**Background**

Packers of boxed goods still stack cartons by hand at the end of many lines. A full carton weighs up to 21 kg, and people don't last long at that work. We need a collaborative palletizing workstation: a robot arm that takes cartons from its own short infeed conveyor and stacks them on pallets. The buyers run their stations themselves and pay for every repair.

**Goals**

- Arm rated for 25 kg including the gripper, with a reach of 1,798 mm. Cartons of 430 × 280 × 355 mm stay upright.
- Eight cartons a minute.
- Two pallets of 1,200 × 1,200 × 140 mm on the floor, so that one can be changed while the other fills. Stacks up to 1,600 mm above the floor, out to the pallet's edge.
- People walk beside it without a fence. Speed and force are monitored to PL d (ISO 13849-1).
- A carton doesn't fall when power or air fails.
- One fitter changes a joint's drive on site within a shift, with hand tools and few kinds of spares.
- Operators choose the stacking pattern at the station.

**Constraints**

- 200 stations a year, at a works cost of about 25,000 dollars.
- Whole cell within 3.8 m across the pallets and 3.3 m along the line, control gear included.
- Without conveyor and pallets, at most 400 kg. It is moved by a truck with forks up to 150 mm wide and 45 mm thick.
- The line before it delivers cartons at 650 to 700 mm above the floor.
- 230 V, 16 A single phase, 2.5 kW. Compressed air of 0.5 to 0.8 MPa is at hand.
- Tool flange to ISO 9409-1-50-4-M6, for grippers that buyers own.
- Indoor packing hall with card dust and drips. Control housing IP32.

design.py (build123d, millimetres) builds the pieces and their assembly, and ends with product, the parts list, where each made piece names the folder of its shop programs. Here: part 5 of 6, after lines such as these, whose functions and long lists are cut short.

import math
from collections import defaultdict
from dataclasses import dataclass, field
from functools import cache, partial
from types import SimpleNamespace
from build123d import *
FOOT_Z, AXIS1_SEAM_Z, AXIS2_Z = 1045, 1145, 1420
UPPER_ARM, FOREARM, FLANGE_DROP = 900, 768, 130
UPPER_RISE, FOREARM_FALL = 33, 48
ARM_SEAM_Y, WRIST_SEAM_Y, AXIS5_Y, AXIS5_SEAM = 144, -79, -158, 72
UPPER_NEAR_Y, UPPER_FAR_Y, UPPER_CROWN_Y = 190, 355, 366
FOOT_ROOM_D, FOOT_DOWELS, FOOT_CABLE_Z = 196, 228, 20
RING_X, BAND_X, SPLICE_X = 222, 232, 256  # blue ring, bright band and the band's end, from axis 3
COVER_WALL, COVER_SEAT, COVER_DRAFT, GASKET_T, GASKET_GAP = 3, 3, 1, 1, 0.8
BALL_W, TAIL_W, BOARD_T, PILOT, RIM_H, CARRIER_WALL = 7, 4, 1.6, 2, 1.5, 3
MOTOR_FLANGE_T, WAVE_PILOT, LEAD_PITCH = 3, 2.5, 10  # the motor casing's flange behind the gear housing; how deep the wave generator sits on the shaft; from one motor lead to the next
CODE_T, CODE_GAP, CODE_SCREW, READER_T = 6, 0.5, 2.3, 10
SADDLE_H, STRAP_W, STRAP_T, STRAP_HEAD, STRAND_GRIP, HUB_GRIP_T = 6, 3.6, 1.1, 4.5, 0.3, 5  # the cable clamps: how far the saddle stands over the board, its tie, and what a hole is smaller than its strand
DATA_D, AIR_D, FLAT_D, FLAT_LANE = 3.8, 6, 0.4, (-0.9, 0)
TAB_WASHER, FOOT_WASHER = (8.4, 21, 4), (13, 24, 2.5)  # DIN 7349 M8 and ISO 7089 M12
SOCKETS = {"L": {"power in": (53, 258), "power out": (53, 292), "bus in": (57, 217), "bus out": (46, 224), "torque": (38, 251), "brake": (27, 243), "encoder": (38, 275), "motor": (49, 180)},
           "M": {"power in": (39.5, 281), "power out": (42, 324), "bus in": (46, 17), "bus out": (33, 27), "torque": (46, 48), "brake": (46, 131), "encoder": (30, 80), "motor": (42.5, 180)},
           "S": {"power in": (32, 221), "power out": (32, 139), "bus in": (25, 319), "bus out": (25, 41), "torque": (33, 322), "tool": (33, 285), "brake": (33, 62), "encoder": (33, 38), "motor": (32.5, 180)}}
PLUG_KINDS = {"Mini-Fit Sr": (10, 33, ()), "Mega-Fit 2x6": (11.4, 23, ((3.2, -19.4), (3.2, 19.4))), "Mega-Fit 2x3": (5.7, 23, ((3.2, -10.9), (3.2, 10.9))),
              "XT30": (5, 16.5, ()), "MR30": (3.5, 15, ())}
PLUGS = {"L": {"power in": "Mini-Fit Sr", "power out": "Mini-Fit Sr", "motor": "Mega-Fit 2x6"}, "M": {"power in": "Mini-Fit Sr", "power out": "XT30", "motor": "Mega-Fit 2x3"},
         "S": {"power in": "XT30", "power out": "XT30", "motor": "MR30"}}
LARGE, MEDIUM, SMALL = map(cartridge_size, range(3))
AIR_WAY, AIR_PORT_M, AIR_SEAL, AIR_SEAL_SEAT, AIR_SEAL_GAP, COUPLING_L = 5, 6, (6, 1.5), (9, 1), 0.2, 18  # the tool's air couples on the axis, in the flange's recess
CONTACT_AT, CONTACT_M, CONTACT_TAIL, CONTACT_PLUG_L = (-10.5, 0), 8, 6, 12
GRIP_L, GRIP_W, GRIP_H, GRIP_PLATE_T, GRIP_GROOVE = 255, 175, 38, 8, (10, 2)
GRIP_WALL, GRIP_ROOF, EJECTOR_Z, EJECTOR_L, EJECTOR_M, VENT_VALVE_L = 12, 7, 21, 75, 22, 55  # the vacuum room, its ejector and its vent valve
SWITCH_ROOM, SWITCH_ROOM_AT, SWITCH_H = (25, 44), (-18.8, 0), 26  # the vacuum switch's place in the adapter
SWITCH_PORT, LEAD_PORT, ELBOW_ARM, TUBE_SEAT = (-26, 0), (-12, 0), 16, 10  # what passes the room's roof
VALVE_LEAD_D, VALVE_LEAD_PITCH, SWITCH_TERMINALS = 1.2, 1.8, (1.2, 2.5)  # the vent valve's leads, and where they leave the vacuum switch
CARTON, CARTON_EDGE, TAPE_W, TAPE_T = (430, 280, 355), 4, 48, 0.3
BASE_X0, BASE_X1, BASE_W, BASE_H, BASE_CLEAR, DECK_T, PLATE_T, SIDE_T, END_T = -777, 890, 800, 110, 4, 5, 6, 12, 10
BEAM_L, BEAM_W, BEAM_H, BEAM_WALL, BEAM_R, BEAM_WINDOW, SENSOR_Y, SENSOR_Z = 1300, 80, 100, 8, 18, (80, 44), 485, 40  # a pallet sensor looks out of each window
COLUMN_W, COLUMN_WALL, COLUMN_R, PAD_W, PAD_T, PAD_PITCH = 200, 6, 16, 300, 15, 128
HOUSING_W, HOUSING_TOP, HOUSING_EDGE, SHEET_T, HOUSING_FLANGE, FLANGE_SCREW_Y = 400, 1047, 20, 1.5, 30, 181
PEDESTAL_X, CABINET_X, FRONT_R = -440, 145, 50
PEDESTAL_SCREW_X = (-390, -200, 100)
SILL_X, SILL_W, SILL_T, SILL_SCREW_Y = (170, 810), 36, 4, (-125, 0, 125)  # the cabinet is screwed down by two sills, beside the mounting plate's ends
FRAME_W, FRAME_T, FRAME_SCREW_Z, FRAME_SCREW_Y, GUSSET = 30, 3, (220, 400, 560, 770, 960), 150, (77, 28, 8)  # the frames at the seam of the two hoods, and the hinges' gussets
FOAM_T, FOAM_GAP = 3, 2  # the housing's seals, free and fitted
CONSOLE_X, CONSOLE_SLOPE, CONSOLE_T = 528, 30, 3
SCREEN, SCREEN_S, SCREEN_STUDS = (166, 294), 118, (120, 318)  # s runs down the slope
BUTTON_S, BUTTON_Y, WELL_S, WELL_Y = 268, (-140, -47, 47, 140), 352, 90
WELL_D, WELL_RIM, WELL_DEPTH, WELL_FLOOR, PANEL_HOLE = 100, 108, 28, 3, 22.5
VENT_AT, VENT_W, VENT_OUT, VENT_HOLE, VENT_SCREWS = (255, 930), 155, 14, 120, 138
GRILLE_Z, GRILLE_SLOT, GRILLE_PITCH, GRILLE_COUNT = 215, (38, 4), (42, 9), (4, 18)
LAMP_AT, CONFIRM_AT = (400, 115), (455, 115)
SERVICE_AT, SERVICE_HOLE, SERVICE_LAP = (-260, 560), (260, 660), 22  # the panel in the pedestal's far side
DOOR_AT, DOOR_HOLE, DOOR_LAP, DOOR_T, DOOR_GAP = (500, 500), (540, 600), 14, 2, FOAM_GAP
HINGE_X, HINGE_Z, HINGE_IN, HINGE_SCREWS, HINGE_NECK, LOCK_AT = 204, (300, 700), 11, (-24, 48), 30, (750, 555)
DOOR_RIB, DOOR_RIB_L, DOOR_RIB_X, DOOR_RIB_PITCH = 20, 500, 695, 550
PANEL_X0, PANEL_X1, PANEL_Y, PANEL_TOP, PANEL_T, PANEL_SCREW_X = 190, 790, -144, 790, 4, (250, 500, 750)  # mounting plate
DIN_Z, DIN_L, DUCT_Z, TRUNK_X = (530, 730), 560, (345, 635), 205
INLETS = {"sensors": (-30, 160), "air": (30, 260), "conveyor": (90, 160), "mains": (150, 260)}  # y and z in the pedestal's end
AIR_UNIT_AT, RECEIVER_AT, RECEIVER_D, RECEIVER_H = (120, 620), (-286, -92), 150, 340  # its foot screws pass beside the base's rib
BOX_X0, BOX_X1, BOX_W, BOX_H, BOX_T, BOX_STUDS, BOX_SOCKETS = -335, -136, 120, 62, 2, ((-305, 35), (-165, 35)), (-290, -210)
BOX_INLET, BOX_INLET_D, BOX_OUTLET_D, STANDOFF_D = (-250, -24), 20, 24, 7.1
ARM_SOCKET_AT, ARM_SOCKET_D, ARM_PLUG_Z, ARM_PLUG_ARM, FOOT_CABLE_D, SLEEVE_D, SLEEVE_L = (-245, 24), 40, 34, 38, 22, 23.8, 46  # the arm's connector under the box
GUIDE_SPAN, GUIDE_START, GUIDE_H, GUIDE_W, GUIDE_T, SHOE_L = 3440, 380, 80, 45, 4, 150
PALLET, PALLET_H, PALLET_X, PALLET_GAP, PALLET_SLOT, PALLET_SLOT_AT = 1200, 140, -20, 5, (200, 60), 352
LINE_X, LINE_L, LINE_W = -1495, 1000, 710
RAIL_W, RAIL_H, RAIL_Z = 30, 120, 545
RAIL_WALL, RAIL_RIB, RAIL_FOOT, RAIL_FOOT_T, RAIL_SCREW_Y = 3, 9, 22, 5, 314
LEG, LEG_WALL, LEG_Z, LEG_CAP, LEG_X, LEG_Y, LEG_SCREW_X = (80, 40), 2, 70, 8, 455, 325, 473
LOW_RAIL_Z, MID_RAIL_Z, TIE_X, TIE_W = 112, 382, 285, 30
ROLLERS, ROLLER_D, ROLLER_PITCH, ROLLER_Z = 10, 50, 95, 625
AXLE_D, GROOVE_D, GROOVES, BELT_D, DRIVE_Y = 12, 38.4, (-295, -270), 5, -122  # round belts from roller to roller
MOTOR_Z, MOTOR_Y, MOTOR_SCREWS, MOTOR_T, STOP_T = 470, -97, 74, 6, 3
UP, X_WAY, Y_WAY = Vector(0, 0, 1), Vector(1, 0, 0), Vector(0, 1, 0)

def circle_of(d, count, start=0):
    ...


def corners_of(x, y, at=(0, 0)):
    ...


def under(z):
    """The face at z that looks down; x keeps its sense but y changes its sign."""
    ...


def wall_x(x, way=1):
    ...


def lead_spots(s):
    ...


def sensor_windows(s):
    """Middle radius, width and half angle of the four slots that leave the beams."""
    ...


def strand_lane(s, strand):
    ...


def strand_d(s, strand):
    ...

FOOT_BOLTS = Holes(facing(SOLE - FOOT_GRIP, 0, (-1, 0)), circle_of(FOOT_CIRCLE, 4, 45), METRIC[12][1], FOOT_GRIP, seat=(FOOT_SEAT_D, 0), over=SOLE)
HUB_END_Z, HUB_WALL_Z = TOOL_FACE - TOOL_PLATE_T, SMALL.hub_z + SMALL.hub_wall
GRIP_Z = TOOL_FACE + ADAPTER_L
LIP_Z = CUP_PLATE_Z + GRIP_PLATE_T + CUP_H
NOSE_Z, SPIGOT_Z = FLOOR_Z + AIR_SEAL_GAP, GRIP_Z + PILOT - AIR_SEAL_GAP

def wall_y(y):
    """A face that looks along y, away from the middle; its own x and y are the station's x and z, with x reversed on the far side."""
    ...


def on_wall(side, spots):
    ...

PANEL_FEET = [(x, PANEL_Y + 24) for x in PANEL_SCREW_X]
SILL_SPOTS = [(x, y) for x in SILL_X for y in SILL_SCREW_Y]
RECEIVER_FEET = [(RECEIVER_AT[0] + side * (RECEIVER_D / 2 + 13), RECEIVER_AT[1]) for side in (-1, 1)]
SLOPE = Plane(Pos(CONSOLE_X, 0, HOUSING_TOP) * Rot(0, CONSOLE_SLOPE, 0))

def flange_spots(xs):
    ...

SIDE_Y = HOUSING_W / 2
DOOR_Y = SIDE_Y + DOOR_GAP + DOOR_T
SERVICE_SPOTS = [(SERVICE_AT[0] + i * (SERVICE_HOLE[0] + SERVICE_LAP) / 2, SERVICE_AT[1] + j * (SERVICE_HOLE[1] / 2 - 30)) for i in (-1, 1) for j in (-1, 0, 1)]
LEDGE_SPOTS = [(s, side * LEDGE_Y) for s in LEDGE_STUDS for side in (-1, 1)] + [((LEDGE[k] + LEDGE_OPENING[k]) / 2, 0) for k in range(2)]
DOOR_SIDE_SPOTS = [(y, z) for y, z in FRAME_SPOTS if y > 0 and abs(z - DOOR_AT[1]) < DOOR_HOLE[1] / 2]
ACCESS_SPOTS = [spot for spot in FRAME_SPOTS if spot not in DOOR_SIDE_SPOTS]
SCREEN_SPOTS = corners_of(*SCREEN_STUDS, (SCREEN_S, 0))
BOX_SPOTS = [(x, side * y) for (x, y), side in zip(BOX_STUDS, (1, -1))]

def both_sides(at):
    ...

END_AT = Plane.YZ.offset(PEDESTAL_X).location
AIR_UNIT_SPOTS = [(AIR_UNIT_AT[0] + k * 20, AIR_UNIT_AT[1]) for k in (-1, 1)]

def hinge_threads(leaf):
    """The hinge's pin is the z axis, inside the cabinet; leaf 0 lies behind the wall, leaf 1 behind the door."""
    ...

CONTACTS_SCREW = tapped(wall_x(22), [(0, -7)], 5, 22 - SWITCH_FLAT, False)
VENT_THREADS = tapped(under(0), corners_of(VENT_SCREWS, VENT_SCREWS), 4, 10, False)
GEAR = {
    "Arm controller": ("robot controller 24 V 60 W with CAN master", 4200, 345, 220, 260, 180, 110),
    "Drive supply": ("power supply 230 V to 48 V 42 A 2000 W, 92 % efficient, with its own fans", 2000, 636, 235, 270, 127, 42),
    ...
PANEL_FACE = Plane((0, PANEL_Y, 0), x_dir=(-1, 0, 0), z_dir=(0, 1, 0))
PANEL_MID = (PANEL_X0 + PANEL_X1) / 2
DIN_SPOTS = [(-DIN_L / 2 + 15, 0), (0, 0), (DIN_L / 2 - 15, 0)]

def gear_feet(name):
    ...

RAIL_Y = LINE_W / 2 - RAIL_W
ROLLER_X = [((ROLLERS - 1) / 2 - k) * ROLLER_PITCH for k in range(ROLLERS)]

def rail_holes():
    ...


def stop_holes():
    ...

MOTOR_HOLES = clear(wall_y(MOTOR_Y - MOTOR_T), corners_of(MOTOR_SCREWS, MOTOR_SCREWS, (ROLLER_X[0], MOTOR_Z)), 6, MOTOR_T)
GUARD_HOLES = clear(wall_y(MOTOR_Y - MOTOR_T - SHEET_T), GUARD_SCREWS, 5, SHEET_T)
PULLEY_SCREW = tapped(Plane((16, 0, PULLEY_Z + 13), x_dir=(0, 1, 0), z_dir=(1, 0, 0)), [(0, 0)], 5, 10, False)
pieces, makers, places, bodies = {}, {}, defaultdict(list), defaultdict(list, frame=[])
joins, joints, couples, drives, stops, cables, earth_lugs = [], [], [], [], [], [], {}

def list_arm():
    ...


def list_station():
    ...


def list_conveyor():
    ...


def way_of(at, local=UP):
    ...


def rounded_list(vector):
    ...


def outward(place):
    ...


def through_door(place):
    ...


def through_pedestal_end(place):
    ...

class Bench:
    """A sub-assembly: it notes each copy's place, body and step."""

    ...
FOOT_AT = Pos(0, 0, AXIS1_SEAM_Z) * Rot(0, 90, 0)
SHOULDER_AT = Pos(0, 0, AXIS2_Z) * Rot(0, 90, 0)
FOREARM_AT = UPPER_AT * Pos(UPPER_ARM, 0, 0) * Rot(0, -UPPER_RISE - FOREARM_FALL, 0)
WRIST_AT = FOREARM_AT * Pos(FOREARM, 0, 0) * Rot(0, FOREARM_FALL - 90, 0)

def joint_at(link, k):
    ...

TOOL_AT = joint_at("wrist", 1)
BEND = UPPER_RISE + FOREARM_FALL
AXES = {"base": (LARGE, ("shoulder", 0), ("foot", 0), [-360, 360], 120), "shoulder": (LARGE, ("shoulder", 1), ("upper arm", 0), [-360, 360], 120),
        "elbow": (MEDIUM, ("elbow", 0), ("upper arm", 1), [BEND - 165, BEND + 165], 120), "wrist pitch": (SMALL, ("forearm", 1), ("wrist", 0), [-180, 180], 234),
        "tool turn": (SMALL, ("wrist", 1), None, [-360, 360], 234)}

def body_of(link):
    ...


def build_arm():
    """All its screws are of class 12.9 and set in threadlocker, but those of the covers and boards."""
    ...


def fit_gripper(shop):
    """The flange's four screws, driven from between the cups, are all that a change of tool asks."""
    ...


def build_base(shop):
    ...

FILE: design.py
def build_housing(shop):
    here, frame_x = Location(), (CABINET_X - FOAM_GAP / 2 - FRAME_T, CABINET_X + FOAM_GAP / 2)
    panel = Bench()
    panel.earth_point(panel.put("Mounting plate", here))
    rails = {z: panel.put("DIN rail", PANEL_FACE.location * Pos(-PANEL_MID, z), Y_WAY, 20) for z in DIN_Z}
    panel.screws([PANEL_FACE.location * Pos(u - PANEL_MID, z, 1) for z in DIN_Z for u, _ in DIN_SPOTS], 4, 6, kind="ISO7380")
    shop.take("mounting plate", panel, UP, 20)
    shop.screws([Pos(x, y, BASE_H + PANEL_T) for x, y in PANEL_FEET], 6, 10, kind="ISO7380")
    for name, (_, _, x, z, *_) in GEAR.items():
        at = PANEL_FACE.location * Pos(-x, z)
        if z in DIN_Z:
            shop.put(name, at, Y_WAY, 20, by="snap", to=[rails[z]])
        else:
            shop.put(name, at, Y_WAY, 130)
            shop.screws([at * Pos(u, v, 2) for u, v in gear_feet(name)], 4, 6)

    shop.put("Air receiver", Pos(*RECEIVER_AT, BASE_H), UP, 20)
    shop.screws([Pos(x, y, BASE_H + 4) for x, y in RECEIVER_FEET], 6, 10, kind="ISO7380")

    pedestal, frame, end = Bench(), Bench(), END_AT
    pedestal_side = lambda spots: [wall_x(frame_x[0], -1).location * Pos(-y, z) for y, z in spots]
    cabinet_side = lambda spots: [wall_x(frame_x[1] + FRAME_T).location * Pos(y, z) for y, z in spots]
    cover, arch = pedestal.put("Pedestal cover", here), frame.put("Pedestal frame", wall_x(frame_x[0]).location)
    frame.row("Clinch nut", pedestal_side(DOOR_SIDE_SPOTS), -X_WAY, 10, by="press", to=[arch])
    pedestal.take("pedestal frame", frame, X_WAY, 20)
    joins.append([arch, cover, "weld"])
    end_wall = pedestal.put("Pedestal end", end, -X_WAY, 20, by="weld", to=[cover])
    pedestal.earth_point(end_wall)
    pedestal.put("Roof seal", Pos(0, 0, HOUSING_TOP - SHEET_T - FOAM_T), -UP, 20, by="glue", to=[cover])
    pedestal.row("Clinch nut", [Pos(x, SIDE_Y - SHEET_T, z) * Plane.XZ.location for x, z in SERVICE_SPOTS], -Y_WAY, 10, by="press", to=[cover])
    for inlet, (y, z) in INLETS.items():
        pedestal.panel_part({"mains": "Mains inlet", "air": "Air gland"}.get(inlet, "Cable gland"), end * Pos(y, z) * Rot(0, 180, 0), SHEET_T)
    pedestal.put("Air unit", end * Pos(*AIR_UNIT_AT) * Rot(0, 180, 0), -X_WAY, 20)
    pedestal.screws([end * Pos(y, z, SHEET_T) for y, z in AIR_UNIT_SPOTS], 5, 10)
    pedestal.put("Grommet", Pos(*BOX_INLET, HOUSING_TOP), in_place="opened")
    pedestal.put("Arm socket", Pos(*ARM_SOCKET_AT, HOUSING_TOP), UP, 40)
    pedestal.put("Socket nut", Pos(*ARM_SOCKET_AT, HOUSING_TOP - SHEET_T - 5), -UP, 40)
    pedestal.put("Seam gasket", wall_x(frame_x[0] + FRAME_T).location, X_WAY, 20, by="glue", to=[arch])
    shop.take("pedestal", pedestal, UP, 980)
    shop.screws([Pos(x, y, BASE_H + SHEET_T) for x, y in flange_spots(PEDESTAL_SCREW_X)], 6, 8, kind="ISO7380")

    cabinet, frame, console, slope = Bench(), Bench(), Bench(), SLOPE.location
    shell = cabinet.put("Cabinet", here)
    front = cabinet.put("Cabinet front", here, X_WAY, 20, by="weld", to=[shell])
    arch = frame.put("Cabinet frame", wall_x(frame_x[1]).location)
    frame.row("Clinch nut", cabinet_side(ACCESS_SPOTS), X_WAY, 10, by="press", to=[arch])
    cabinet.take("cabinet frame", frame, -X_WAY, 20)
    joins.append([arch, shell, "weld"])
    cabinet.row("Hinge gusset", [Pos(frame_x[1] + FRAME_T, SIDE_Y - SHEET_T, z + side * 29 - FRAME_T / 2) for z in HINGE_Z for side in (-1, 1)], -Y_WAY, 30, by="weld", to=[shell, arch])
    cabinet.row("Sill", [Pos(x, 0, BASE_H) for x in SILL_X], -UP, 20, by="weld", to=[shell])
    ledge = cabinet.put("Console ledge", slope * Pos(0, 0, -FOAM_GAP - SHEET_T), SLOPE.z_dir, 20, by="weld", to=[shell])
    cabinet.put("Console gasket", slope * Pos(0, 0, -FOAM_GAP), SLOPE.z_dir, 20, by="glue", to=[ledge])
    cabinet.earth_point(shell)
    cabinet.put("Filter mat", wall_x(BASE_X1 - SHEET_T, -1).location * Pos(0, GRILLE_Z), -X_WAY, 20, by="glue", to=[front])
    hinges = [Pos(HINGE_X, SIDE_Y - HINGE_IN, z) for z in HINGE_Z]
    for at in hinges:
        cabinet.step([cabinet.copy("Hinge frame leaf", at), cabinet.copy("Hinge door leaf", at, "door")], -Y_WAY, 70)
    cabinet.screws([at * place for at in hinges for place in hinge_threads(0).places(SHEET_T)], 5, 10, kind="ISO7380")
    for side in (-1, 1):
        at = wall_y(side * SIDE_Y).location * Pos(on_wall(side, [VENT_AT])[0])
        cabinet.put("Filter fan", at, Y_WAY * side, 50)
        cabinet.screws([at * place for place in VENT_THREADS.places(SHEET_T)], 4, 10, via=lambda place: [Y_WAY * -side * 45])
    for name, spot in (("Signal lamp", LAMP_AT), ("Push button", CONFIRM_AT)):
        for x, y in both_sides(spot):
            cabinet.panel_part(name, Pos(x, y, HOUSING_TOP), SHEET_T)
    face = console.put("Console", slope)
    console.row("Clinch stud", [slope * Pos(s, y, CONSOLE_T) * Rot(180, 0, 0) for s, y in LEDGE_SPOTS + SCREEN_SPOTS], SLOPE.z_dir, 15, by="press", to=[face])
    console.earth_point(face)
    console.put("Screen gasket", slope * Pos(SCREEN_S, 0, -(GASKET_GAP + GASKET_T) / 2), -SLOPE.z_dir, 20)
    console.put("Touch panel", slope * Pos(SCREEN_S, 0, -GASKET_GAP), -SLOPE.z_dir, 20)
    console.row("Nut M4", [slope * Pos(s, y, -GASKET_GAP - 5.2) for s, y in SCREEN_SPOTS], -SLOPE.z_dir, 45)
    for y in BUTTON_Y:
        console.panel_part("Push button", slope * Pos(BUTTON_S, y, CONSOLE_T), CONSOLE_T)
    for (s, y), name, nut in zip(both_sides((WELL_S, WELL_Y)), ("Stop button", "Main switch"), ("Stop contacts", "Panel nut")):
        console.put("Switch well", slope * Pos(s, y, CONSOLE_T), SLOPE.z_dir, 40, by="glue", to=[face])
        console.panel_part(name, slope * Pos(s, y, CONSOLE_T - WELL_DEPTH), WELL_FLOOR, nut, name == "Main switch")
    contacts_at = places["Main switch"][0] * Pos(0, 0, -12)
    console.put("Main contacts", contacts_at, -SLOPE.z_dir, 20)
    console.put("Set screw", contacts_at * CONTACTS_SCREW.places(10 - CONTACTS_SCREW.depth)[0], SLOPE.x_dir, 16)
    cabinet.take("console", console, SLOPE.z_dir, 110)
    cabinet.row("Nut M4", [slope * Pos(s, y, -FOAM_GAP - SHEET_T - 3.2) for s, y in LEDGE_SPOTS], -SLOPE.z_dir, 12)
    shop.take("cabinet", cabinet, path=[[1.5, 0, 0], [0, 0, 980]])
    shop.screws(cabinet_side(DOOR_SIDE_SPOTS), 5, 12, kind="ISO7380", via=through_door)
    shop.screws(pedestal_side(ACCESS_SPOTS), 5, 12, kind="ISO7380", via=through_pedestal_end)
    shop.row("Blanking plug", [end * Pos(spot) * Rot(0, 180, 0) for spot in ACCESS_SPOTS], -X_WAY, 10, by="press", to=[end_wall])
    shop.screws([Pos(x, y, BASE_H + SILL_T) for x, y in SILL_SPOTS], 6, 10, kind="ISO7380")

    door, lock_at = Bench("door"), wall_y(DOOR_Y).location * Pos(on_wall(1, [LOCK_AT])[0]) * Rot(0, 0, 180)
    leaf = door.put("Door", here)
    x, y, z = DOOR_AT[0], DOOR_Y - DOOR_T - DOOR_RIB / 2, DOOR_AT[1]
    ribs = [*(Pos(x - DOOR_RIB_L / 2, y, z + k * DOOR_RIB_PITCH / 2) * Rot(0, 90, 0) for k in (-1, 1)), Pos(DOOR_RIB_X, y, z - DOOR_RIB_L / 2)]
    door.row("Door rib", ribs, -Y_WAY, 30, by="weld", to=[leaf])
    door.put("Door seal", Pos(x, DOOR_Y - DOOR_T, z) * Plane.XZ.location, -Y_WAY, 30, by="glue", to=[leaf])
    door.step([door.copy("Lock housing", lock_at), door.copy("Lock spindle", lock_at, "lock")], Y_WAY, 30)
    door.put("Panel nut", lock_at * Pos(0, 0, -DOOR_T - 4), -Y_WAY, 25)
    cam = door.put("Lock cam", lock_at, -Y_WAY, 20, "lock")
    door.screws([lock_at * under(-19.1).location], 5, 8, "lock", "ISO7380")
    door.earth_point(leaf)
    shop.take("door", door, path=[[-16, 0, 0], [0, 40, 0]])
    shop.screws([at * place for at in hinges for place in hinge_threads(1).places(DOOR_T)], 5, 8, "door", "ISO7380")
    joints.append({"name": "door", "type": "hinge", "on": "frame", "moves": "door", "at": list(hinges[0].position), "axis": [0, 0, 1], "range": [0, 90], "after": {"lock": 90}, "holds_by": "hand"})
    joints.append({"name": "lock", "type": "hinge", "on": "door", "moves": "lock", "at": rounded_list(lock_at.position), "axis": [0, 1, 0], "range": [0, 90], "holds_by": [cam, shell]})
    stops.append({"joint": "door", "at": 90, "between": ["Hinge door leaf-1", "Hinge frame leaf-1"]})


def plug_in_arm(shop):
    """The box goes on over the arm's plug, and is screwed from inside the pedestal before that is closed."""
    box, service = Bench(), Bench()
    shop.put("Arm plug", Pos(*ARM_SOCKET_AT, HOUSING_TOP), UP, 20)
    shell = box.put("Cable box", Location())
    box.row("Clinch standoff", [Pos(x, y, HOUSING_TOP + BOX_H) * Rot(180, 0, 0) for x, y in BOX_SPOTS], UP, BOX_H + 5, by="press", to=[shell])
    for name, x in zip(("Capped socket", "Service socket"), BOX_SOCKETS):
        box.panel_part(name, wall_y(-BOX_W / 2).location * Pos(x, HOUSING_TOP + 25), BOX_T)
    shop.take("cable box", box, UP, BOX_H)
    shop.screws([Pos(x, y, HOUSING_TOP - SHEET_T) * Rot(180, 0, 0) for x, y in BOX_SPOTS], 5, 12)
    panel = service.put("Service panel", Location())
    service.earth_point(panel)
    service.put("Service seal", Pos(SERVICE_AT[0], SIDE_Y + FOAM_GAP, SERVICE_AT[1]) * Plane.XZ.location, -Y_WAY, 20, by="glue", to=[panel])
    shop.take("service panel", service, Y_WAY, 30)
    shop.screws([wall_y(SIDE_Y + FOAM_GAP + SHEET_T).location * Pos(spot) for spot in on_wall(1, SERVICE_SPOTS)], 5, 8, kind="ISO7380")


def build_conveyor():
    line, mid, along_y = Bench(), Pos(LINE_X, 0, 0), Rot(-90, 0, 0)
    spots, legs = corners_of(2 * LEG_X, 2 * LEG_Y), {}
    for x, y in spots:
        legs[x, y] = line.copy("Leg", mid * Pos(x, y, LEG_Z + LEG_CAP))
    line.step(legs.values())
    for x, y in spots:
        line.put("Leg sole", mid * Pos(x, y, LEG_Z), -UP, 20, by="weld", to=[legs[x, y]])
        line.put("Leg top", mid * Pos(x, y, RAIL_Z - LEG_CAP) * Rot(0, 0, 180 * (y < 0)), UP, 20, by="weld", to=[legs[x, y]])
    for y in (-LEG_Y, LEG_Y):
        line.put("Long rail", mid * Pos(LEG[0] / 2 - LEG_X, y, LOW_RAIL_Z) * Rot(0, 90, 0), Y_WAY * math.copysign(1, y), 50, by="weld", to=[legs[-LEG_X, y], legs[LEG_X, y]])
    for side in (-1, 1):
        x = side * LEG_X
        cross = line.row("Cross rail", [mid * Pos(x + side * (LEG[0] - LEG[1]) / 2, LEG[1] / 2 - LEG_Y, z) * along_y for z in (LOW_RAIL_Z, MID_RAIL_Z)], X_WAY * side, 50, by="weld", to=[legs[x, -LEG_Y], legs[x, LEG_Y]])
    line.earth_point(line.put("Motor bracket", mid, UP, 150, by="weld", to=[cross[1], legs[LEG_X, -LEG_Y]]))
    line.row("Nut M12", [mid * Pos(x, y, LEG_Z - 10.8) for x, y in spots], -UP, 20)
    line.row("Conveyor foot", [mid * Pos(x, y, 0) for x, y in spots], -UP, 105)

    motor_at = mid * Pos(ROLLER_X[0], MOTOR_Y, MOTOR_Z) * along_y
    motor = line.copy("Gearmotor", motor_at), line.copy("Gearmotor shaft", motor_at, "conveyor motor")
    line.step(motor, path=[[0, 42, 0], [0, 0, 150]])
    line.bolt(mid, MOTOR_HOLES, 6, MOTOR_T, 9)
    pulley = line.put("Motor pulley", motor_at, -Y_WAY, 40, "conveyor motor")
    line.put("Set screw", motor_at * PULLEY_SCREW.places(0.5)[0], X_WAY, 12, "conveyor motor")
    joints.append({"name": "conveyor", "type": "hinge", "on": "frame", "moves": "conveyor motor", "at": rounded_list(motor_at.position), "axis": [0, 1, 0]})
    drives.append({"joint": "conveyor", "by": list(motor), "rated": 14, "peak": 20, "speed": 690, "brake": False})

    rail_at = [mid * Rot(0, 0, turned) * Pos(0, RAIL_Y, RAIL_Z) for turned in (180, 0)]
    rails = [line.put("Side rail", rail_at[0], UP, 20)]
    driver, wheel = "conveyor", pulley
    for k, x in enumerate(ROLLER_X):
        at, name = mid * Pos(x, 0, ROLLER_Z) * along_y, f"roller {k + 1}"
        roller = line.copy("Roller" if k else "Drive roller", at, name)
        line.step([line.copy("Roller axle", at), roller], Y_WAY, 20)
        belt_at = mid * Pos(x, GROOVES[k % 2], ROLLER_Z) * along_y if k else mid * Pos(x, DRIVE_Y, ROLLER_Z) * along_y * Rot(0, 0, 90)
        belt = line.put("Roller belt" if k else "Motor belt", belt_at, in_place="wound")  # it is slipped over the rollers' ends before their axles are set
        joints.append({"name": name, "type": "hinge", "on": "frame", "moves": name, "at": rounded_list(at.position), "axis": [0, 1, 0]})
        couples.append({"follows": name, "drive": driver, "between": [roller, wheel], "belt": belt})
        driver, wheel = name, roller
    line.put("Belt guard", mid, path=[[0, -40, 0], [-150, 0, 0]])
    line.bolt(mid, GUARD_HOLES, 5, SHEET_T, MOTOR_T, kind="ISO7380")
    rails.append(line.put("Side rail", rail_at[1], Y_WAY, 60))
    line.row("Tie bar", [mid * Pos(x, 0, RAIL_Z) for x in (-TIE_X, TIE_X)], -UP, 20)
    line.screws([at * place for at in rail_at for place in rail_holes()[2].places()], 8, 16)
    line.put("Photocell", mid * Pos(TIE_X, AXIS5_Y, RAIL_Z), UP, 120)
    line.put("End stop", mid, X_WAY, 50)
    for holes in stop_holes():
        line.bolt(mid, holes, 5, STOP_T, RAIL_RIB, kind="ISO7380")
    for at, rail in zip(rail_at, rails):
        for side in (-1, 1):
            cap = at * Pos(0, RAIL_W / 2, RAIL_H / 2) * wall_x(side * LINE_L / 2, side).location
            line.put("Rail cap", cap, way_of(cap), 20, by="press", to=[rail])
    return line


def build_station():
    list_arm()
    list_station()
    list_conveyor()
    shop = Bench()
    build_base(shop)
    build_housing(shop)
    shop.take("arm", build_arm(), UP, 100)
    shop.drive_in("Foot washer", [FOOT_AT * place for place in FOOT_BOLTS.places()], 10, None, outward)
    shop.screws([FOOT_AT * place for place in FOOT_BOLTS.places(FOOT_WASHER[2])], 12, 40, via=outward)
    plug_in_arm(shop)
    fit_gripper(shop)
    shop.take("conveyor", build_conveyor(), -X_WAY, 700)
    for side in (-1, 1):
        shop.put("Pallet", Pos(PALLET_X, side * ((BASE_W + PALLET) / 2 + PALLET_GAP), 0), X_WAY, 1600)
    lay_cables()
    return shop.steps


# ================================================================ cables and air
RED, BLACK_CORE, GREY_CORE, EARTH, HOSE = "#c02020 rubber", "black rubber", "grey rubber", "#58a830 rubber", "#3080d0 plastic"
BEND_RADII, SIGNAL_D, LEAD_D, PIGTAIL_D, SMALL_PLUG_H = 3.1, 4, 2, 2.4, 7.5
STRAND_COLOURS = {"plus": RED, "minus": BLACK_CORE, "data": GREY_CORE, "air": HOSE}


def on(body, at, *points):
    return [(body, (at * Pos(p)).position) for p in points]


def fixed(*points):
    return [("frame", Vector(p)) for p in points]


def cable(d, finish, *runs):
    """Lays a cable through corners, each of which it rounds."""
    corners = [c for run in runs for c in run]
    corners = [c for c, last in zip(corners, [None, *corners]) if not last or (c[1] - last[1]).length > 0.01]
    ways = [(b - a).normalized() for (_, a), (_, b) in zip(corners, corners[1:])]
    through = [(*corners[0], ways[0])]
    for (body, corner), a, b in zip(corners[1:], ways, ways[1:]):
        run = BEND_RADII * d * math.tan(math.radians(a.get_angle(b)) / 2)
        through += [(body, corner - a * run, a), (body, corner + b * run, b)] if run > 0.3 else [(body, corner, b)]
    through.append((*corners[-1], ways[-1]))
    cables.append({"d": d, "finish": finish, "through": [[body, [round(v, 2) for v in p], rounded_list(way)] for body, p, way in through]})


class Wiring:
    """The places on one joint that its cables go to; z counts from the top of its drive board."""

    def __init__(self, axis):
        self.size, housing, driven, *_ = AXES[axis]
        self.face_z = self.size.board_z - BOARD_T
        self.at, self.housed = joint_at(*housing) * under(self.face_z).location, body_of(housing[0])
        self.out, self.driven = (joint_at(*driven), body_of(driven[0])) if driven else (TOOL_AT, "tool")

    def socket(self, name, pole=0):
        """pole: so many pitches from a power socket's middle."""
        r, angle = SOCKETS[self.size.name][name]
        return tuple(Vector(r, pole and pole * PLUG_KINDS[PLUGS[self.size.name][name]][0]).rotate(Axis.Z, angle))[:2]

    def plug_h(self, name):
        return PLUG_KINDS[PLUGS[self.size.name][name]][1] if name in PLUGS[self.size.name] else SMALL_PLUG_H

    def pole(self, strand, side):
        """Where a strand ends on the board, and how high its plug stands."""
        name, pole = (f"bus {side}", 0) if strand == "data" else (f"power {side}", -0.5 if strand == "plus" else 0.5)
        return self.socket(name, pole), self.plug_h(name)

    def arch(self, strand, side="in"):
        """How high a strand arches over the board: it bends only above its plug."""
        return self.pole(strand, side)[1] + BEND_RADII * strand_d(self.size, strand)

    def plug(self, strand, side, height=None):
        (x, y), _ = self.pole(strand, side)
        return on(self.housed, self.at, (x, y, 0), (x, y, height or self.arch(strand, side)))

    def slant(self, start, spot, plug_h, d):
        """From a low corner up to the bend that leads down into a plug."""
        height = plug_h + BEND_RADII * d
        for _ in range(8):
            height = plug_h + BEND_RADII * d * math.tan(math.pi / 4 + math.atan2(height - start[2], math.dist(start[:2], spot)) / 2)
        return on(self.housed, self.at, start, (*spot, height), (*spot, 0))

    def tube(self, strand, out, height=None):
        """Through the clamp and the cable tube, from over the board to `out` beyond the seam."""
        lane = strand_lane(self.size, strand)
        return on(self.housed, self.at, (*lane, height or self.arch(strand)), (*lane, self.face_z - self.size.clamp_z)) + on(self.driven, self.at, (*lane, self.face_z - out))

    def own_leads(self):
        s, level = self.size, lambda z: self.face_z - z
        notch, side, motor_h = max(s.lead_r, 0.375 * s.board_d + s.motor_lead / 2 + 2 * s.lead_n - 1), lead_spots(s)[-1][0] + (s.motor_lead + LEAD_D) / 2 + 0.5, self.plug_h("motor")
        for x, y in lead_spots(s):
            rise = (0.7 * x, notch, s.lead_rise * (motor_h + BEND_RADII * s.motor_lead))
            cable(s.motor_lead, "#e07820 rubber", on(self.housed, self.at, (x, y, level(s.rear_z + PILOT + 1.5)), (x, y, level(s.yoke_z + 4)), (0.7 * x, notch, -6)),
                  self.slant(rise, self.socket("motor", x / LEAD_PITCH), motor_h, s.motor_lead))
        for name, finish, x, d, z in (("brake", BLACK_CORE, -side, s.brake_d, s.yoke_z + 4), ("encoder", GREY_CORE, side, s.reader_d, s.lid_z + READER_T / 2)):
            (u, v), y, height = self.socket(name), max(notch + 6, d / 2 + 7), SMALL_PLUG_H + BEND_RADII * LEAD_D + 3 * bool(s.board_slot)
            round_clamp = [(math.copysign(s.board_bore / 2 + 6, x), 0, height)] * (v < 0)
            cable(LEAD_D, finish, on(self.housed, self.at, (x, math.sqrt(d ** 2 / 4 - x ** 2), level(z)), (x, y, level(z)), (x, y, height), *round_clamp, (u, v, height), (u, v, 0)))
        # from a gauge through a slot, a slack quarter turn under the sensor, and back along the tube's axis, where a turn of the joint asks no length of it
        r, _, half = sensor_windows(s)
        slot, face, gap = circle_of(2 * r, 1, 45 - half)[0], s.sensor_z + s.sensor_t + 0.3, s.sensor_z + 1.5
        slack = [(*circle_of(s.tube_bore + 6, 1, angle)[0], gap) for angle in (45, 90, 135)]
        cable(FLAT_D, "#c07820 plastic", on(self.driven, self.out, (r, s.beam_w / 2 - 1, face), (*slot, face), (*slot, gap), *slack), on(self.driven, self.at, (*FLAT_LANE, level(gap))),
              on(self.housed, self.at, (*FLAT_LANE, 15), (*self.socket("torque"), 15), (*self.socket("torque"), 0)))


ways_used = defaultdict(int)


def terminal(name):
    """The next free terminal of a device in the cabinet, and the place in the nearest duct that its wire runs to."""
    _, _, x, z, w, h, depth = GEAR[name]
    duct, k = min(DUCT_Z, key=lambda level: abs(level - z)), ways_used[name]
    ways_used[name] += 1
    across = int((w - 6) // 9)
    x, y = x + 9 * (k % across - (across - 1) / 2), PANEL_Y + 16 + 12 * (k // across)
    return [Vector(x, y, z + math.copysign(h / 2, duct - z)), Vector(x, y, duct)]


def wire(a, b, d, finish):
    """From device to device, along the ducts and the trunk between them."""
    (start, first), (end, last) = terminal(a), terminal(b)
    ways_used["duct"] += 1
    lift, y = UP * 5 * (ways_used["duct"] % 4 - 1.5), PANEL_Y + 10 + 7 * (ways_used["duct"] % 7)
    trunk = [(TRUNK_X, y, (p + lift).Z) for p in (first, last)] if first.Z != last.Z else []
    if not trunk and (last - first).length < 2 * BEND_RADII * d:
        return cable(d, finish, fixed(start, start + (first - start) / 2, end + (last - end) / 2, end))
    cable(d, finish, fixed(start, first + lift, *trunk, last + lift, end))


def feed(name, y):
    """From a terminal out to the free room in front of the devices."""
    start, duct = terminal(name)
    return fixed(start, duct, (duct.X, y, duct.Z))

def lay_harness():
    """Single fine-stranded cores. The foot's sleeve, each joint's clamp and the wrist's grip hold them; between those they lie loose, and wind round each other as a joint turns."""
    base, shoulder, elbow, pitch, tool = arm = [Wiring(axis) for axis in AXES]
    for joint in arm:
        joint.own_leads()
    upper_y, cable_z, (socket_x, socket_y) = (UPPER_NEAR_Y + UPPER_FAR_Y) / 2, FOOT_Z + FOOT_CABLE_Z, ARM_SOCKET_AT
    for k, (strand, finish) in enumerate(STRAND_COLOURS.items()):
        d = lambda joint: strand_d(joint.size, strand)
        source, (x, y, _) = {"plus": "Drive contactor B", "minus": "Drive supply", "data": "Arm controller", "air": "Vacuum valve"}[strand], base.tube(strand, 0, 1)[0][1]
        start, lane_y = feed(source, 115 + 8 * k), 115 + 8 * k
        cable(d(base), finish, start, fixed((TRUNK_X - 30, lane_y, start[-1][1].Z), (TRUNK_X - 30, lane_y, 920), (socket_x + 1.3 * x, lane_y, 920), (socket_x + 1.3 * x, socket_y + 1.3 * y, 920),
                                            (socket_x + 1.3 * x, socket_y + 1.3 * y, HOUSING_TOP - 30)))
        outlet, rise = Vector(socket_x + ARM_PLUG_ARM, socket_y + y, HOUSING_TOP + ARM_PLUG_Z - x), SADDLE_H + BEND_RADII * d(base) * (0.55 if k < 2 else 1.2)
        way_in = [*fixed(outlet, outlet + X_WAY * 12, (BOX_X1 - 18, y, cable_z - x), (-FOOT_ROOM_D / 2 + 15, y, cable_z - x)), *base.tube(strand, AXIS1_SEAM_Z - cable_z + x, rise)[::-1]]
        aside = Vector(0, 7 * (k - 1.5), 0)
        over = 62 if strand == "air" else shoulder.arch(strand) + 6 * (strand == "plus")
        upper = [shoulder.tube(strand, upper_y - ARM_SEAM_Y + aside.Y, over), elbow.tube(strand, upper_y - ARM_SEAM_Y + aside.Y, 30 * (strand == "air"))[::-1]]
        forearm = on("forearm", FOREARM_AT, (BAND_X - 90, -20, aside.Y), (FOREARM - 66, 35, aside.Y))
        board_x = AXIS5_SEAM + tool.face_z
        if strand == "air":
            bend = BEND_RADII * AIR_D
            cable(AIR_D, finish, way_in, on("shoulder", SHOULDER_AT, (76, -60, 0)), *upper, forearm, pitch.tube(strand, 37.6, bend + 6), on("wrist", WRIST_AT, (board_x - bend - 18, WRIST_SEAM_Y - 37.6, 0)),
                  tool.tube(strand, SMALL.tube_z - 8, bend + 18), on("tool", TOOL_AT, (0, 0, SMALL.hub_z - 2), (0, 0, HUB_END_Z - PILOT - COUPLING_L + TUBE_SEAT)))
            cable(AIR_D, finish, on("tool", TOOL_AT, (ELBOW_ARM - TUBE_SEAT, 0, GRIP_Z + EJECTOR_Z), (GRIP_L / 2 - EJECTOR_L + TUBE_SEAT, 0, GRIP_Z + EJECTOR_Z)))
            continue
        cable(d(base), finish, way_in, base.slant((*strand_lane(LARGE, strand), rise), *base.pole(strand, "in"), d(base)))
        cable(d(shoulder), finish, base.plug(strand, "out"), on("shoulder", SHOULDER_AT, ((40, -78, 34), (40, -72, 50), (58, -84, 4))[k]), shoulder.plug(strand, "in", shoulder.arch(strand) + (8, 2, 30)[k])[::-1])
        cable(d(elbow), finish, shoulder.plug(strand, "out", over), *upper, elbow.plug(strand, "in")[::-1])
        cable(d(pitch), finish, elbow.plug(strand, "out"), forearm, pitch.plug(strand, "in", pitch.arch(strand) + 2)[::-1])
        side, height = (-12, 12, 19)[k], tool.arch(strand) + 3 * k
        cable(d(tool), finish, pitch.plug(strand, "out"), pitch.tube(strand, 38), on("wrist", WRIST_AT, (board_x + 12, AXIS5_Y + math.sqrt(43 ** 2 - side ** 2), side),
              (board_x - height, AXIS5_Y + math.sqrt(43 ** 2 - side ** 2), side)), tool.plug(strand, "in", height)[::-1])
    (x, y), height, switch_z = tool.socket("tool"), tool.arch("data"), GRIP_Z - SWITCH_H
    cable(DATA_D, GREY_CORE, on("wrist", tool.at, (x, y, 0), (x, y, height)), tool.tube("data", SMALL.tube_z + 2),
          on("tool", TOOL_AT, (-7.9, 0, SMALL.hub_z - 2), (-7.9, 0, HUB_WALL_Z + 3), (*CONTACT_AT, HUB_END_Z - PILOT - CONTACT_TAIL)))
    cable(PIGTAIL_D, GREY_CORE, on("tool", TOOL_AT, (*CONTACT_AT, NOSE_Z + CONTACT_PLUG_L), (*CONTACT_AT, switch_z - 11), (*SWITCH_PORT, switch_z - 11), (*SWITCH_PORT, switch_z)))
    for side, finish in ((1, RED), (-1, BLACK_CORE)):  # on from the switch's terminals to the vent valve
        shift, valve_x, z = X_WAY * side * VALVE_LEAD_PITCH / 2, VENT_VALVE_L - GRIP_L / 2, GRIP_Z + EJECTOR_Z + 2 * side
        (x, y, _), (u, v, _) = Vector(SWITCH_PORT) + Vector(SWITCH_TERMINALS) + shift, Vector(LEAD_PORT) + shift
        cable(VALVE_LEAD_D, finish, on("tool", TOOL_AT, (x, y, switch_z), (x, y, switch_z - 5.7 + side * 0.8), (u, v, switch_z - 5.7 + side * 0.8), (u, v, z), (valve_x + 15, 0, z), (valve_x, 0, z)))


def lay_cabinet():
    for a, b, d, finish in (("Breaker", "Mains filter", 7, GREY_CORE), ("Mains filter", "Drive supply", 7, GREY_CORE), ("Mains filter", "Control supply", 6, GREY_CORE),
                            ("Mains filter", "Conveyor contactor", 6, GREY_CORE), ("Drive supply", "Drive fuse", LARGE.core, RED), ("Drive fuse", "Drive contactor A", LARGE.core, RED), ("Drive contactor A", "Drive contactor B", LARGE.core, RED),
                            ("Drive contactor B", "Shunt regulator", LARGE.core, RED), ("Drive supply", "Shunt regulator", LARGE.core, BLACK_CORE), ("Control supply", "Terminals", 6, BLACK_CORE),
                            ("Mains filter", "Auxiliary supply", 6, GREY_CORE), ("Auxiliary supply", "Auxiliary fuses", LEAD_D, RED), ("Auxiliary supply", "Drive supply", LEAD_D, BLACK_CORE),
                            ("Auxiliary fuses", "Brake relay", LEAD_D, RED), ("Drive supply", "Terminals", LARGE.core, BLACK_CORE),
                            *(("Terminals", name, SIGNAL_D, BLACK_CORE) for name in ("Arm controller", "Safety controller", "IO module")),
                            *(("Safety controller", name, SIGNAL_D, GREY_CORE) for name in ("Drive contactor A", "Drive contactor B", "Brake relay", "Conveyor contactor", "Arm controller")),
                            ("Arm controller", "IO module", SIGNAL_D, GREY_CORE), ("IO module", "Vacuum valve", SIGNAL_D, GREY_CORE)):
        wire(a, b, d, finish)

    def to_part(source, name, k, back, d=SIGNAL_D, finish=GREY_CORE, spot=(0, 0), via=()):
        """To the terminals at the back of a part in a panel."""
        ways_used["front"] += 1
        tail = on("frame", places[name][k], (*spot, -back - 12 * BEND_RADII), (*spot, -back))
        via = via or [(tail[0][1].X, 30, tail[0][1].Z - 60)]
        cable(d, finish, feed(source, 15 + 5 * (ways_used["front"] % 12)), fixed(*via), tail)

    for k in range(2):
        to_part("IO module", "Signal lamp", k, 30)
        to_part("Terminals", "Filter fan", k, 40, finish=BLACK_CORE, via=[(VENT_AT[0], 60 * k - 30, 820)])
        (x, y), lane = (BOX_INLET[0] + 6 * k - 3, BOX_INLET[1]), 148 + 6 * k
        cable(SIGNAL_D, GREY_CORE, feed("Arm controller", lane), fixed((TRUNK_X - 30, lane, DUCT_Z[0]), (TRUNK_X - 30, lane, 960), (x, lane, 960), (x, y, 960), (x, y, HOUSING_TOP + 25), (BOX_SOCKETS[k], y, HOUSING_TOP + 25)),
              on("frame", places[("Capped socket", "Service socket")[k]][0], (0, 0, -22)))
    for k in range(len(places["Push button"])):  # the console's last button releases the brakes
        to_part("Safety controller" if k == len(places["Push button"]) - 1 else "IO module", "Push button", k, 38)
    for k, (source, d, finish) in enumerate((("Safety controller", DATA_D, "#e0c020 rubber"), ("Brake relay", LEAD_D, RED), ("Auxiliary fuses", LEAD_D, RED), ("Terminals", LEAD_D, BLACK_CORE))):  # on in the arm's control cable
        x, lane = ARM_SOCKET_AT[0] + 5 * k - 5, 108 + 6 * k
        cable(d, finish, feed(source, lane), fixed((TRUNK_X - 15, lane, DUCT_Z[1]), (TRUNK_X - 15, lane, 890), (x, lane, 890), (x, ARM_SOCKET_AT[1], 890), (x, ARM_SOCKET_AT[1], HOUSING_TOP - 30)))
    to_part("Arm controller", "Touch panel", 0, 38, 6, via=[(450, 60, 800)])
    to_part("Safety controller", "Stop contacts", 0, 44, 6, "#e0c020 rubber")
    to_part("Breaker", "Main contacts", 0, 48, 7, spot=(0, -10))

    inside = lambda inlet, shift=0: [(PEDESTAL_X + 70, INLETS[inlet][0] + shift, INLETS[inlet][1]), (PEDESTAL_X - 60, INLETS[inlet][0] + shift, INLETS[inlet][1])]
    beside = lambda y, z: [(TRUNK_X + 40, y, z), (-COLUMN_W, y, z)]
    y, z = INLETS["mains"]
    cable(9, GREY_CORE, fixed((PEDESTAL_X + 26, y, z), (720, y, z)), on("frame", places["Main contacts"][0], (0, 10, -110), (0, 10, -48)))
    cable(SIGNAL_D, EARTH, feed("Terminals", y - 10), fixed(*beside(y - 10, z + 60), (PEDESTAL_X + 70, y - 6, z), (PEDESTAL_X + 26, y - 6, z)))
    barrel = lambda body, at, x=12: on(body, at, (x, 0, 45), (x, 0, 5))
    for name, y, via in (("Deck", 72, []), ("Mounting plate", PANEL_Y + 90, []), ("Pedestal end", 140, beside(140, 318)), ("Service panel", 128, beside(128, 400)), ("Cabinet", 100, []),
                         ("Console", 12, [(640, 12, 700)]), ("Door", 20, [(340, 40, 480), (250, 120, 520)])):
        cable(SIGNAL_D, EARTH, feed("Terminals", y), fixed(*via), barrel(*earth_lugs[name]))
    cable(SIGNAL_D, EARTH, feed("Terminals", 70), fixed((700, 70, 650)), barrel("frame", places["Earth tag"][0], 32))
    cable(SIGNAL_D, EARTH, on("frame", places["Gearmotor"][0], (-68, 0, 130), (-68, 0, 90)), barrel(*earth_lugs["Motor bracket"]))

    y, z = AIR_UNIT_AT
    port = lambda k: fixed(*((RECEIVER_AT[0], RECEIVER_AT[1] + 20 * k, BASE_H + RECEIVER_H + rise) for rise in (45 + 10 * k, 0)))
    cable(8, HOSE, port(-1)[::-1], fixed((PEDESTAL_X + 80, INLETS["air"][0], BASE_H + RECEIVER_H + 35), (PEDESTAL_X + 80, *INLETS["air"]), (PEDESTAL_X - 70, *INLETS["air"]), (PEDESTAL_X - 70, INLETS["air"][0], z - 120),
                                         (PEDESTAL_X - 28, INLETS["air"][0], z), (PEDESTAL_X - 28, y - 45, z)))
    for k, (source, d, finish) in enumerate((("Vacuum valve", 8, HOSE), ("IO module", SIGNAL_D, GREY_CORE))):
        cable(d, finish, feed(source, 108 + 8 * k), fixed(*beside(108 + 8 * k, BASE_H + RECEIVER_H + 45 + 10 * k)), port(k))
    back_x, guide_x = BASE_X0 - GUIDE_W - 60, BASE_X0 - 34
    for k, side in enumerate((-1, 1)):
        lane = INLETS["sensors"][0] + side * 2.6
        cable(5, BLACK_CORE, feed("IO module", 125 + 6 * k), fixed(*beside(125 + 6 * k, 200), *inside("sensors", side * 2.6), (PEDESTAL_X - 120, lane, BASE_H + 3), (guide_x, lane, BASE_H + 3),
              (guide_x, lane + side * 80, GUIDE_H - 12), (guide_x, side * (SENSOR_Y - 55), GUIDE_H - 12), (guide_x, side * (SENSOR_Y - 25), SENSOR_Z), (guide_x, side * SENSOR_Y, SENSOR_Z)),
              on("frame", places["Pallet sensor"][k], (0, 0, -24)))
    leg = Vector(LINE_X + LEG_X + LEG[0] / 2 + 8, LEG_Y, 0)
    for source, d, shift, end in (("Conveyor contactor", 7, -1.9, on("frame", places["Gearmotor"][0], (-60, 70, 400), (-60, 70, 175), (-60, 35, 175))),
                                  ("IO module", 3.5, 3.6, fixed((leg.X, LEG_Y - 60, RAIL_Z - 12), (LINE_X + TIE_X + 50, LEG_Y - 60, RAIL_Z + 10), (LINE_X + TIE_X + 50, AXIS5_Y, RAIL_Z + 10), (LINE_X + TIE_X + 10, AXIS5_Y, RAIL_Z + 10)))):
        y = 190 + 2 * shift
        cable(d, BLACK_CORE, feed(source, 157 + shift * 2), fixed(*beside(157 + shift * 2, 190), *inside("conveyor", shift), (PEDESTAL_X - 130, y, BASE_H + 4), (BASE_X0 - 40, y + 120, BASE_H + 4), (back_x - 30, y + 135, 4),
              (leg.X, y + 135, 4), (leg.X, y + 135, MID_RAIL_Z - 60), (leg.X, y + 100, MID_RAIL_Z + 30)), end)


def lay_cables():
    lay_harness()
    lay_cabinet()


def carry_to(radius, height):
    """The three parallel axes' angles that bring the carton's bottom to this place, level."""
    rise = height + CARTON[2] + LIP_Z + AXIS5_SEAM - AXIS2_Z
    span = math.hypot(radius, rise)
    opposite = lambda a, b, c: math.degrees(math.acos((a * a + b * b - c * c) / (2 * a * b)))
    shoulder = round(math.degrees(math.atan2(rise, radius)) + opposite(UPPER_ARM, span, FOREARM) - UPPER_RISE, 2)
    elbow = round(opposite(UPPER_ARM, FOREARM, span) - 180 + BEND, 2)
    return {"shoulder": shoulder, "elbow": elbow, "wrist pitch": round(-shoulder - elbow, 2)}


def copies(name):
    return [at * makers[name]() for at in places[name]]


if __name__ == "__main__":
    order = build_station()
    assembly = Compound(children=[
        *copies("Foot"),  # Foot
        *copies("Shoulder"),  # Shoulder
        *copies("Upper arm"),  # Upper arm
        *copies("Elbow"),  # Elbow
        *copies("Forearm"),  # Forearm
        *copies("Wrist"),  # Wrist
        *copies("Shoulder cover"),  # Shoulder cover
        *copies("Shoulder gasket"),  # Shoulder gasket
        *copies("Lower arm cover"),  # Lower arm cover
        *copies("Lower arm gasket"),  # Lower arm gasket
        *copies("Upper arm cover"),  # Upper arm cover
        *copies("Upper arm gasket"),  # Upper arm gasket
        *copies("Elbow cover"),  # Elbow cover
        *copies("Elbow gasket"),  # Elbow gasket
        *copies("Forearm cover"),  # Forearm cover
        *copies("Forearm gasket"),  # Forearm gasket
        *copies("Wrist cover"),  # Wrist cover
        *copies("Wrist gasket"),  # Wrist gasket
        *copies("Blue ring"),  # Blue ring
        *copies("Bright band"),  # Bright band
        *copies("Gear housing L"),  # Gear housing L
        *copies("Motor casing L"),  # Motor casing L
        *copies("Rear flange L"),  # Rear flange L
        *copies("Rotor shaft L"),  # Rotor shaft L
        *copies("Output flange L"),  # Output flange L
        *copies("Torque sensor L"),  # Torque sensor L
        *copies("Cable tube L"),  # Cable tube L
        *copies("Board carrier L"),  # Board carrier L
        *copies("Drive board L"),  # Drive board L
        *copies("Circular spline L"),  # Circular spline L
        *copies("Flexspline L"),  # Flexspline L
        *copies("Wave generator L"),  # Wave generator L
        *copies("Output bearing outer L"),  # Output bearing outer L
        *copies("Output bearing inner L"),  # Output bearing inner L
        *copies("Stator L"),  # Stator L
        *copies("Rotor L"),  # Rotor L
        *copies("Brake yoke L"),  # Brake yoke L
        *copies("Brake disc L"),  # Brake disc L
        *copies("Front bearing inner L"),  # Front bearing inner L
        *copies("Front bearing outer L"),  # Front bearing outer L
        *copies("Rear bearing inner L"),  # Rear bearing inner L
        *copies("Rear bearing outer L"),  # Rear bearing outer L
        *copies("Tail bearing inner L"),  # Tail bearing inner L
        *copies("Tail bearing outer L"),  # Tail bearing outer L
        *copies("Wave spring L"),  # Wave spring L
        *copies("Front snap ring L"),  # Front snap ring L
        *copies("Snap ring L"),  # Snap ring L
        *copies("Inner seal L"),  # Inner seal L
        *copies("Shaft seal L"),  # Shaft seal L
        *copies("Seam seal L"),  # Seam seal L
        *copies("O-ring L"),  # O-ring L
        *copies("Heat pad L"),  # Heat pad L
        *copies("Cable clamp L"),  # Cable clamp L
        *copies("Cable tie L"),  # Cable tie L
        *copies("Cable guard L"),  # Cable guard L
        *copies("Lead bush L"),  # Lead bush L
        *copies("Motor code ring L"),  # Motor code ring L
        *copies("Output code ring L"),  # Output code ring L
        *copies("Encoder reader L"),  # Encoder reader L
        *copies("Strain gauge L"),  # Strain gauge L
        *copies("Gear housing M"),  # Gear housing M
        *copies("Motor casing M"),  # Motor casing M
        *copies("Rear flange M"),  # Rear flange M
        *copies("Rotor shaft M"),  # Rotor shaft M
        *copies("Output flange M"),  # Output flange M
        *copies("Torque sensor M"),  # Torque sensor M
        *copies("Cable tube M"),  # Cable tube M
        *copies("Board carrier M"),  # Board carrier M
        *copies("Drive board M"),  # Drive board M
        *copies("Circular spline M"),  # Circular spline M
        *copies("Flexspline M"),  # Flexspline M
        *copies("Wave generator M"),  # Wave generator M
        *copies("Output bearing outer M"),  # Output bearing outer M
        *copies("Output bearing inner M"),  # Output bearing inner M
        *copies("Stator M"),  # Stator M
        *copies("Rotor M"),  # Rotor M
        *copies("Brake yoke M"),  # Brake yoke M
        *copies("Brake disc M"),  # Brake disc M
        *copies("Front bearing inner M"),  # Front bearing inner M
        *copies("Front bearing outer M"),  # Front bearing outer M
        *copies("Rear bearing inner M"),  # Rear bearing inner M
        *copies("Rear bearing outer M"),  # Rear bearing outer M
        *copies("Tail bearing inner M"),  # Tail bearing inner M
        *copies("Tail bearing outer M"),  # Tail bearing outer M
        *copies("Wave spring M"),  # Wave spring M
        *copies("Front snap ring M"),  # Front snap ring M
        *copies("Snap ring M"),  # Snap ring M
        *copies("Inner seal M"),  # Inner seal M
        *copies("Shaft seal M"),  # Shaft seal M
        *copies("Seam seal M"),  # Seam seal M
        *copies("O-ring M"),  # O-ring M
        *copies("Heat pad M"),  # Heat pad M
        *copies("Cable clamp M"),  # Cable clamp M
        *copies("Cable tie M"),  # Cable tie M
        *copies("Cable guard M"),  # Cable guard M
        *copies("Lead bush M"),  # Lead bush M
        *copies("Motor code ring M"),  # Motor code ring M
        *copies("Output code ring M"),  # Output code ring M
        *copies("Encoder reader M"),  # Encoder reader M
        *copies("Strain gauge M"),  # Strain gauge M
        *copies("Gear housing S"),  # Gear housing S
        *copies("Motor casing S"),  # Motor casing S
        *copies("Rear flange S"),  # Rear flange S
        *copies("Rotor shaft S"),  # Rotor shaft S
        *copies("Output flange S"),  # Output flange S
        *copies("Torque sensor S"),  # Torque sensor S
        *copies("Cable tube S"),  # Cable tube S
        *copies("Board carrier S"),  # Board carrier S
        *copies("Drive board S"),  # Drive board S
        *copies("Circular spline S"),  # Circular spline S
        *copies("Flexspline S"),  # Flexspline S
        *copies("Wave generator S"),  # Wave generator S
        *copies("Output bearing outer S"),  # Output bearing outer S
        *copies("Output bearing inner S"),  # Output bearing inner S
        *copies("Stator S"),  # Stator S
        *copies("Rotor S"),  # Rotor S
        *copies("Brake yoke S"),  # Brake yoke S
        *copies("Brake disc S"),  # Brake disc S
        *copies("Front bearing inner S"),  # Front bearing inner S
        *copies("Front bearing outer S"),  # Front bearing outer S
        *copies("Rear bearing inner S"),  # Rear bearing inner S
        *copies("Rear bearing outer S"),  # Rear bearing outer S
        *copies("Tail bearing inner S"),  # Tail bearing inner S
        *copies("Tail bearing outer S"),  # Tail bearing outer S
        *copies("Wave spring S"),  # Wave spring S
        *copies("Front snap ring S"),  # Front snap ring S
        *copies("Snap ring S"),  # Snap ring S
        *copies("Inner seal S"),  # Inner seal S
        *copies("Shaft seal S"),  # Shaft seal S
        *copies("Seam seal S"),  # Seam seal S
        *copies("O-ring S"),  # O-ring S
        *copies("Heat pad S"),  # Heat pad S
        *copies("Cable clamp S"),  # Cable clamp S
        *copies("Cable tie S"),  # Cable tie S
        *copies("Cable guard S"),  # Cable guard S
        *copies("Lead bush S"),  # Lead bush S
        *copies("Motor code ring S"),  # Motor code ring S
        *copies("Output code ring S"),  # Output code ring S
        *copies("Encoder reader S"),  # Encoder reader S
        *copies("Strain gauge S"),  # Strain gauge S
        *copies("Stud M3x6"),  # Stud M3x6
        *copies("Stud M3x35"),  # Stud M3x35
        *copies("Wrist cable grip"),  # Wrist cable grip
        *copies("Code ring screw"),  # Code ring screw
        *copies("Splice O-ring"),  # Splice O-ring
        *copies("Tool hub"),  # Tool hub
        *copies("Tool flange"),  # Tool flange
        *copies("Tool adapter"),  # Tool adapter
        *copies("Vacuum body"),  # Vacuum body
        *copies("Cup plate"),  # Cup plate
        *copies("Gripper gasket"),  # Gripper gasket
        *copies("Suction cup"),  # Suction cup
        *copies("Ejector"),  # Ejector
        *copies("Seal washer"),  # Seal washer
        *copies("Vent valve"),  # Vent valve
        *copies("Air fitting"),  # Air fitting
        *copies("Air coupling"),  # Air coupling
        *copies("Tool socket"),  # Tool socket
        *copies("Tool plug"),  # Tool plug
        *copies("Air O-ring"),  # Air O-ring
        *copies("Post O-ring"),  # Post O-ring
        *copies("Lead seal"),  # Lead seal
        *copies("Vacuum switch"),  # Vacuum switch
        *copies("Carton"),  # Carton
        *copies("Deck"),  # Deck
        *copies("Side plate"),  # Side plate
        *copies("Rib"),  # Rib
        *copies("Belly plate"),  # Belly plate
        *copies("End plate"),  # End plate
        *copies("Guide beam"),  # Guide beam
        *copies("Beam back"),  # Beam back
        *copies("Beam cap"),  # Beam cap
        *copies("Level block"),  # Level block
        *copies("Floor tab"),  # Floor tab
        *copies("Column pad"),  # Column pad
        *copies("Column foot"),  # Column foot
        *copies("Column"),  # Column
        *copies("Column head"),  # Column head
        *copies("Pallet guide"),  # Pallet guide
        *copies("Guide spacer"),  # Guide spacer
        *copies("Guide shoe"),  # Guide shoe
        *copies("Guide end"),  # Guide end
        *copies("Guide sole"),  # Guide sole
        *copies("Near holder"),  # Near holder
        *copies("Far holder"),  # Far holder
        *copies("Mounting plate"),  # Mounting plate
        *copies("Pedestal cover"),  # Pedestal cover
        *copies("Pedestal end"),  # Pedestal end
        *copies("Cable box"),  # Cable box
        *copies("Cabinet"),  # Cabinet
        *copies("Cabinet front"),  # Cabinet front
        *copies("Console ledge"),  # Console ledge
        *copies("Hinge gusset"),  # Hinge gusset
        *copies("Pedestal frame"),  # Pedestal frame
        *copies("Cabinet frame"),  # Cabinet frame
        *copies("Door"),  # Door
        *copies("Service panel"),  # Service panel
        *copies("Sill"),  # Sill
        *copies("Door rib"),  # Door rib
        *copies("Console"),  # Console
        *copies("Switch well"),  # Switch well
        *copies("Door seal"),  # Door seal
        *copies("Service seal"),  # Service seal
        *copies("Seam gasket"),  # Seam gasket
        *copies("Console gasket"),  # Console gasket
        *copies("Roof seal"),  # Roof seal
        *copies("Screen gasket"),  # Screen gasket
        *copies("Base foot"),  # Base foot
        *copies("Tab washer"),  # Tab washer
        *copies("Foot washer"),  # Foot washer
        *copies("Diamond pin"),  # Diamond pin
        *copies("Pallet"),  # Pallet
        *copies("Panel nut"),  # Panel nut
        *copies("Push button"),  # Push button
        *copies("Stop button"),  # Stop button
        *copies("Stop contacts"),  # Stop contacts
        *copies("Main switch"),  # Main switch
        *copies("Main contacts"),  # Main contacts
        *copies("Signal lamp"),  # Signal lamp
        *copies("Pallet sensor"),  # Pallet sensor
        *copies("Service socket"),  # Service socket
        *copies("Capped socket"),  # Capped socket
        *copies("Mains inlet"),  # Mains inlet
        *copies("Cable gland"),  # Cable gland
        *copies("Air gland"),  # Air gland
        *copies("Filter mat"),  # Filter mat
        *copies("Clinch nut"),  # Clinch nut
        *copies("Lock nut M5"),  # Lock nut M5
        *copies("Blanking plug"),  # Blanking plug
        *copies("Grommet"),  # Grommet
        *copies("Foot sleeve"),  # Foot sleeve
        *copies("Arm socket"),  # Arm socket
        *copies("Arm plug"),  # Arm plug
        *copies("Socket nut"),  # Socket nut
        *copies("Air receiver"),  # Air receiver
        *copies("Touch panel"),  # Touch panel
        *copies("Filter fan"),  # Filter fan
        *copies("Air unit"),  # Air unit
        *copies("Hinge frame leaf"),  # Hinge frame leaf
        *copies("Hinge door leaf"),  # Hinge door leaf
        *copies("Lock housing"),  # Lock housing
        *copies("Lock spindle"),  # Lock spindle
        *copies("Lock cam"),  # Lock cam
        *copies("DIN rail"),  # DIN rail
        *copies("Clinch stud"),  # Clinch stud
        *copies("Clinch standoff"),  # Clinch standoff
        *copies("Earth lug"),  # Earth lug
        *copies("Earth tag"),  # Earth tag
        *copies("Arm controller"),  # Arm controller
        *copies("Drive supply"),  # Drive supply
        *copies("Shunt regulator"),  # Shunt regulator
        *copies("Mains filter"),  # Mains filter
        *copies("Vacuum valve"),  # Vacuum valve
        *copies("Breaker"),  # Breaker
        *copies("Control supply"),  # Control supply
        *copies("Conveyor contactor"),  # Conveyor contactor
        *copies("Drive contactor A"),  # Drive contactor A
        *copies("Drive contactor B"),  # Drive contactor B
        *copies("Drive fuse"),  # Drive fuse
        *copies("Terminals"),  # Terminals
        *copies("Auxiliary supply"),  # Auxiliary supply
        *copies("Safety controller"),  # Safety controller
        *copies("Auxiliary fuses"),  # Auxiliary fuses
        *copies("Brake relay"),  # Brake relay
        *copies("IO module"),  # IO module
        *copies("Nut M4"),  # Nut M4
        *copies("Nut M12"),  # Nut M12
        *copies("Nut M16"),  # Nut M16
        *copies("Leg"),  # Leg
        *copies("Long rail"),  # Long rail
        *copies("Cross rail"),  # Cross rail
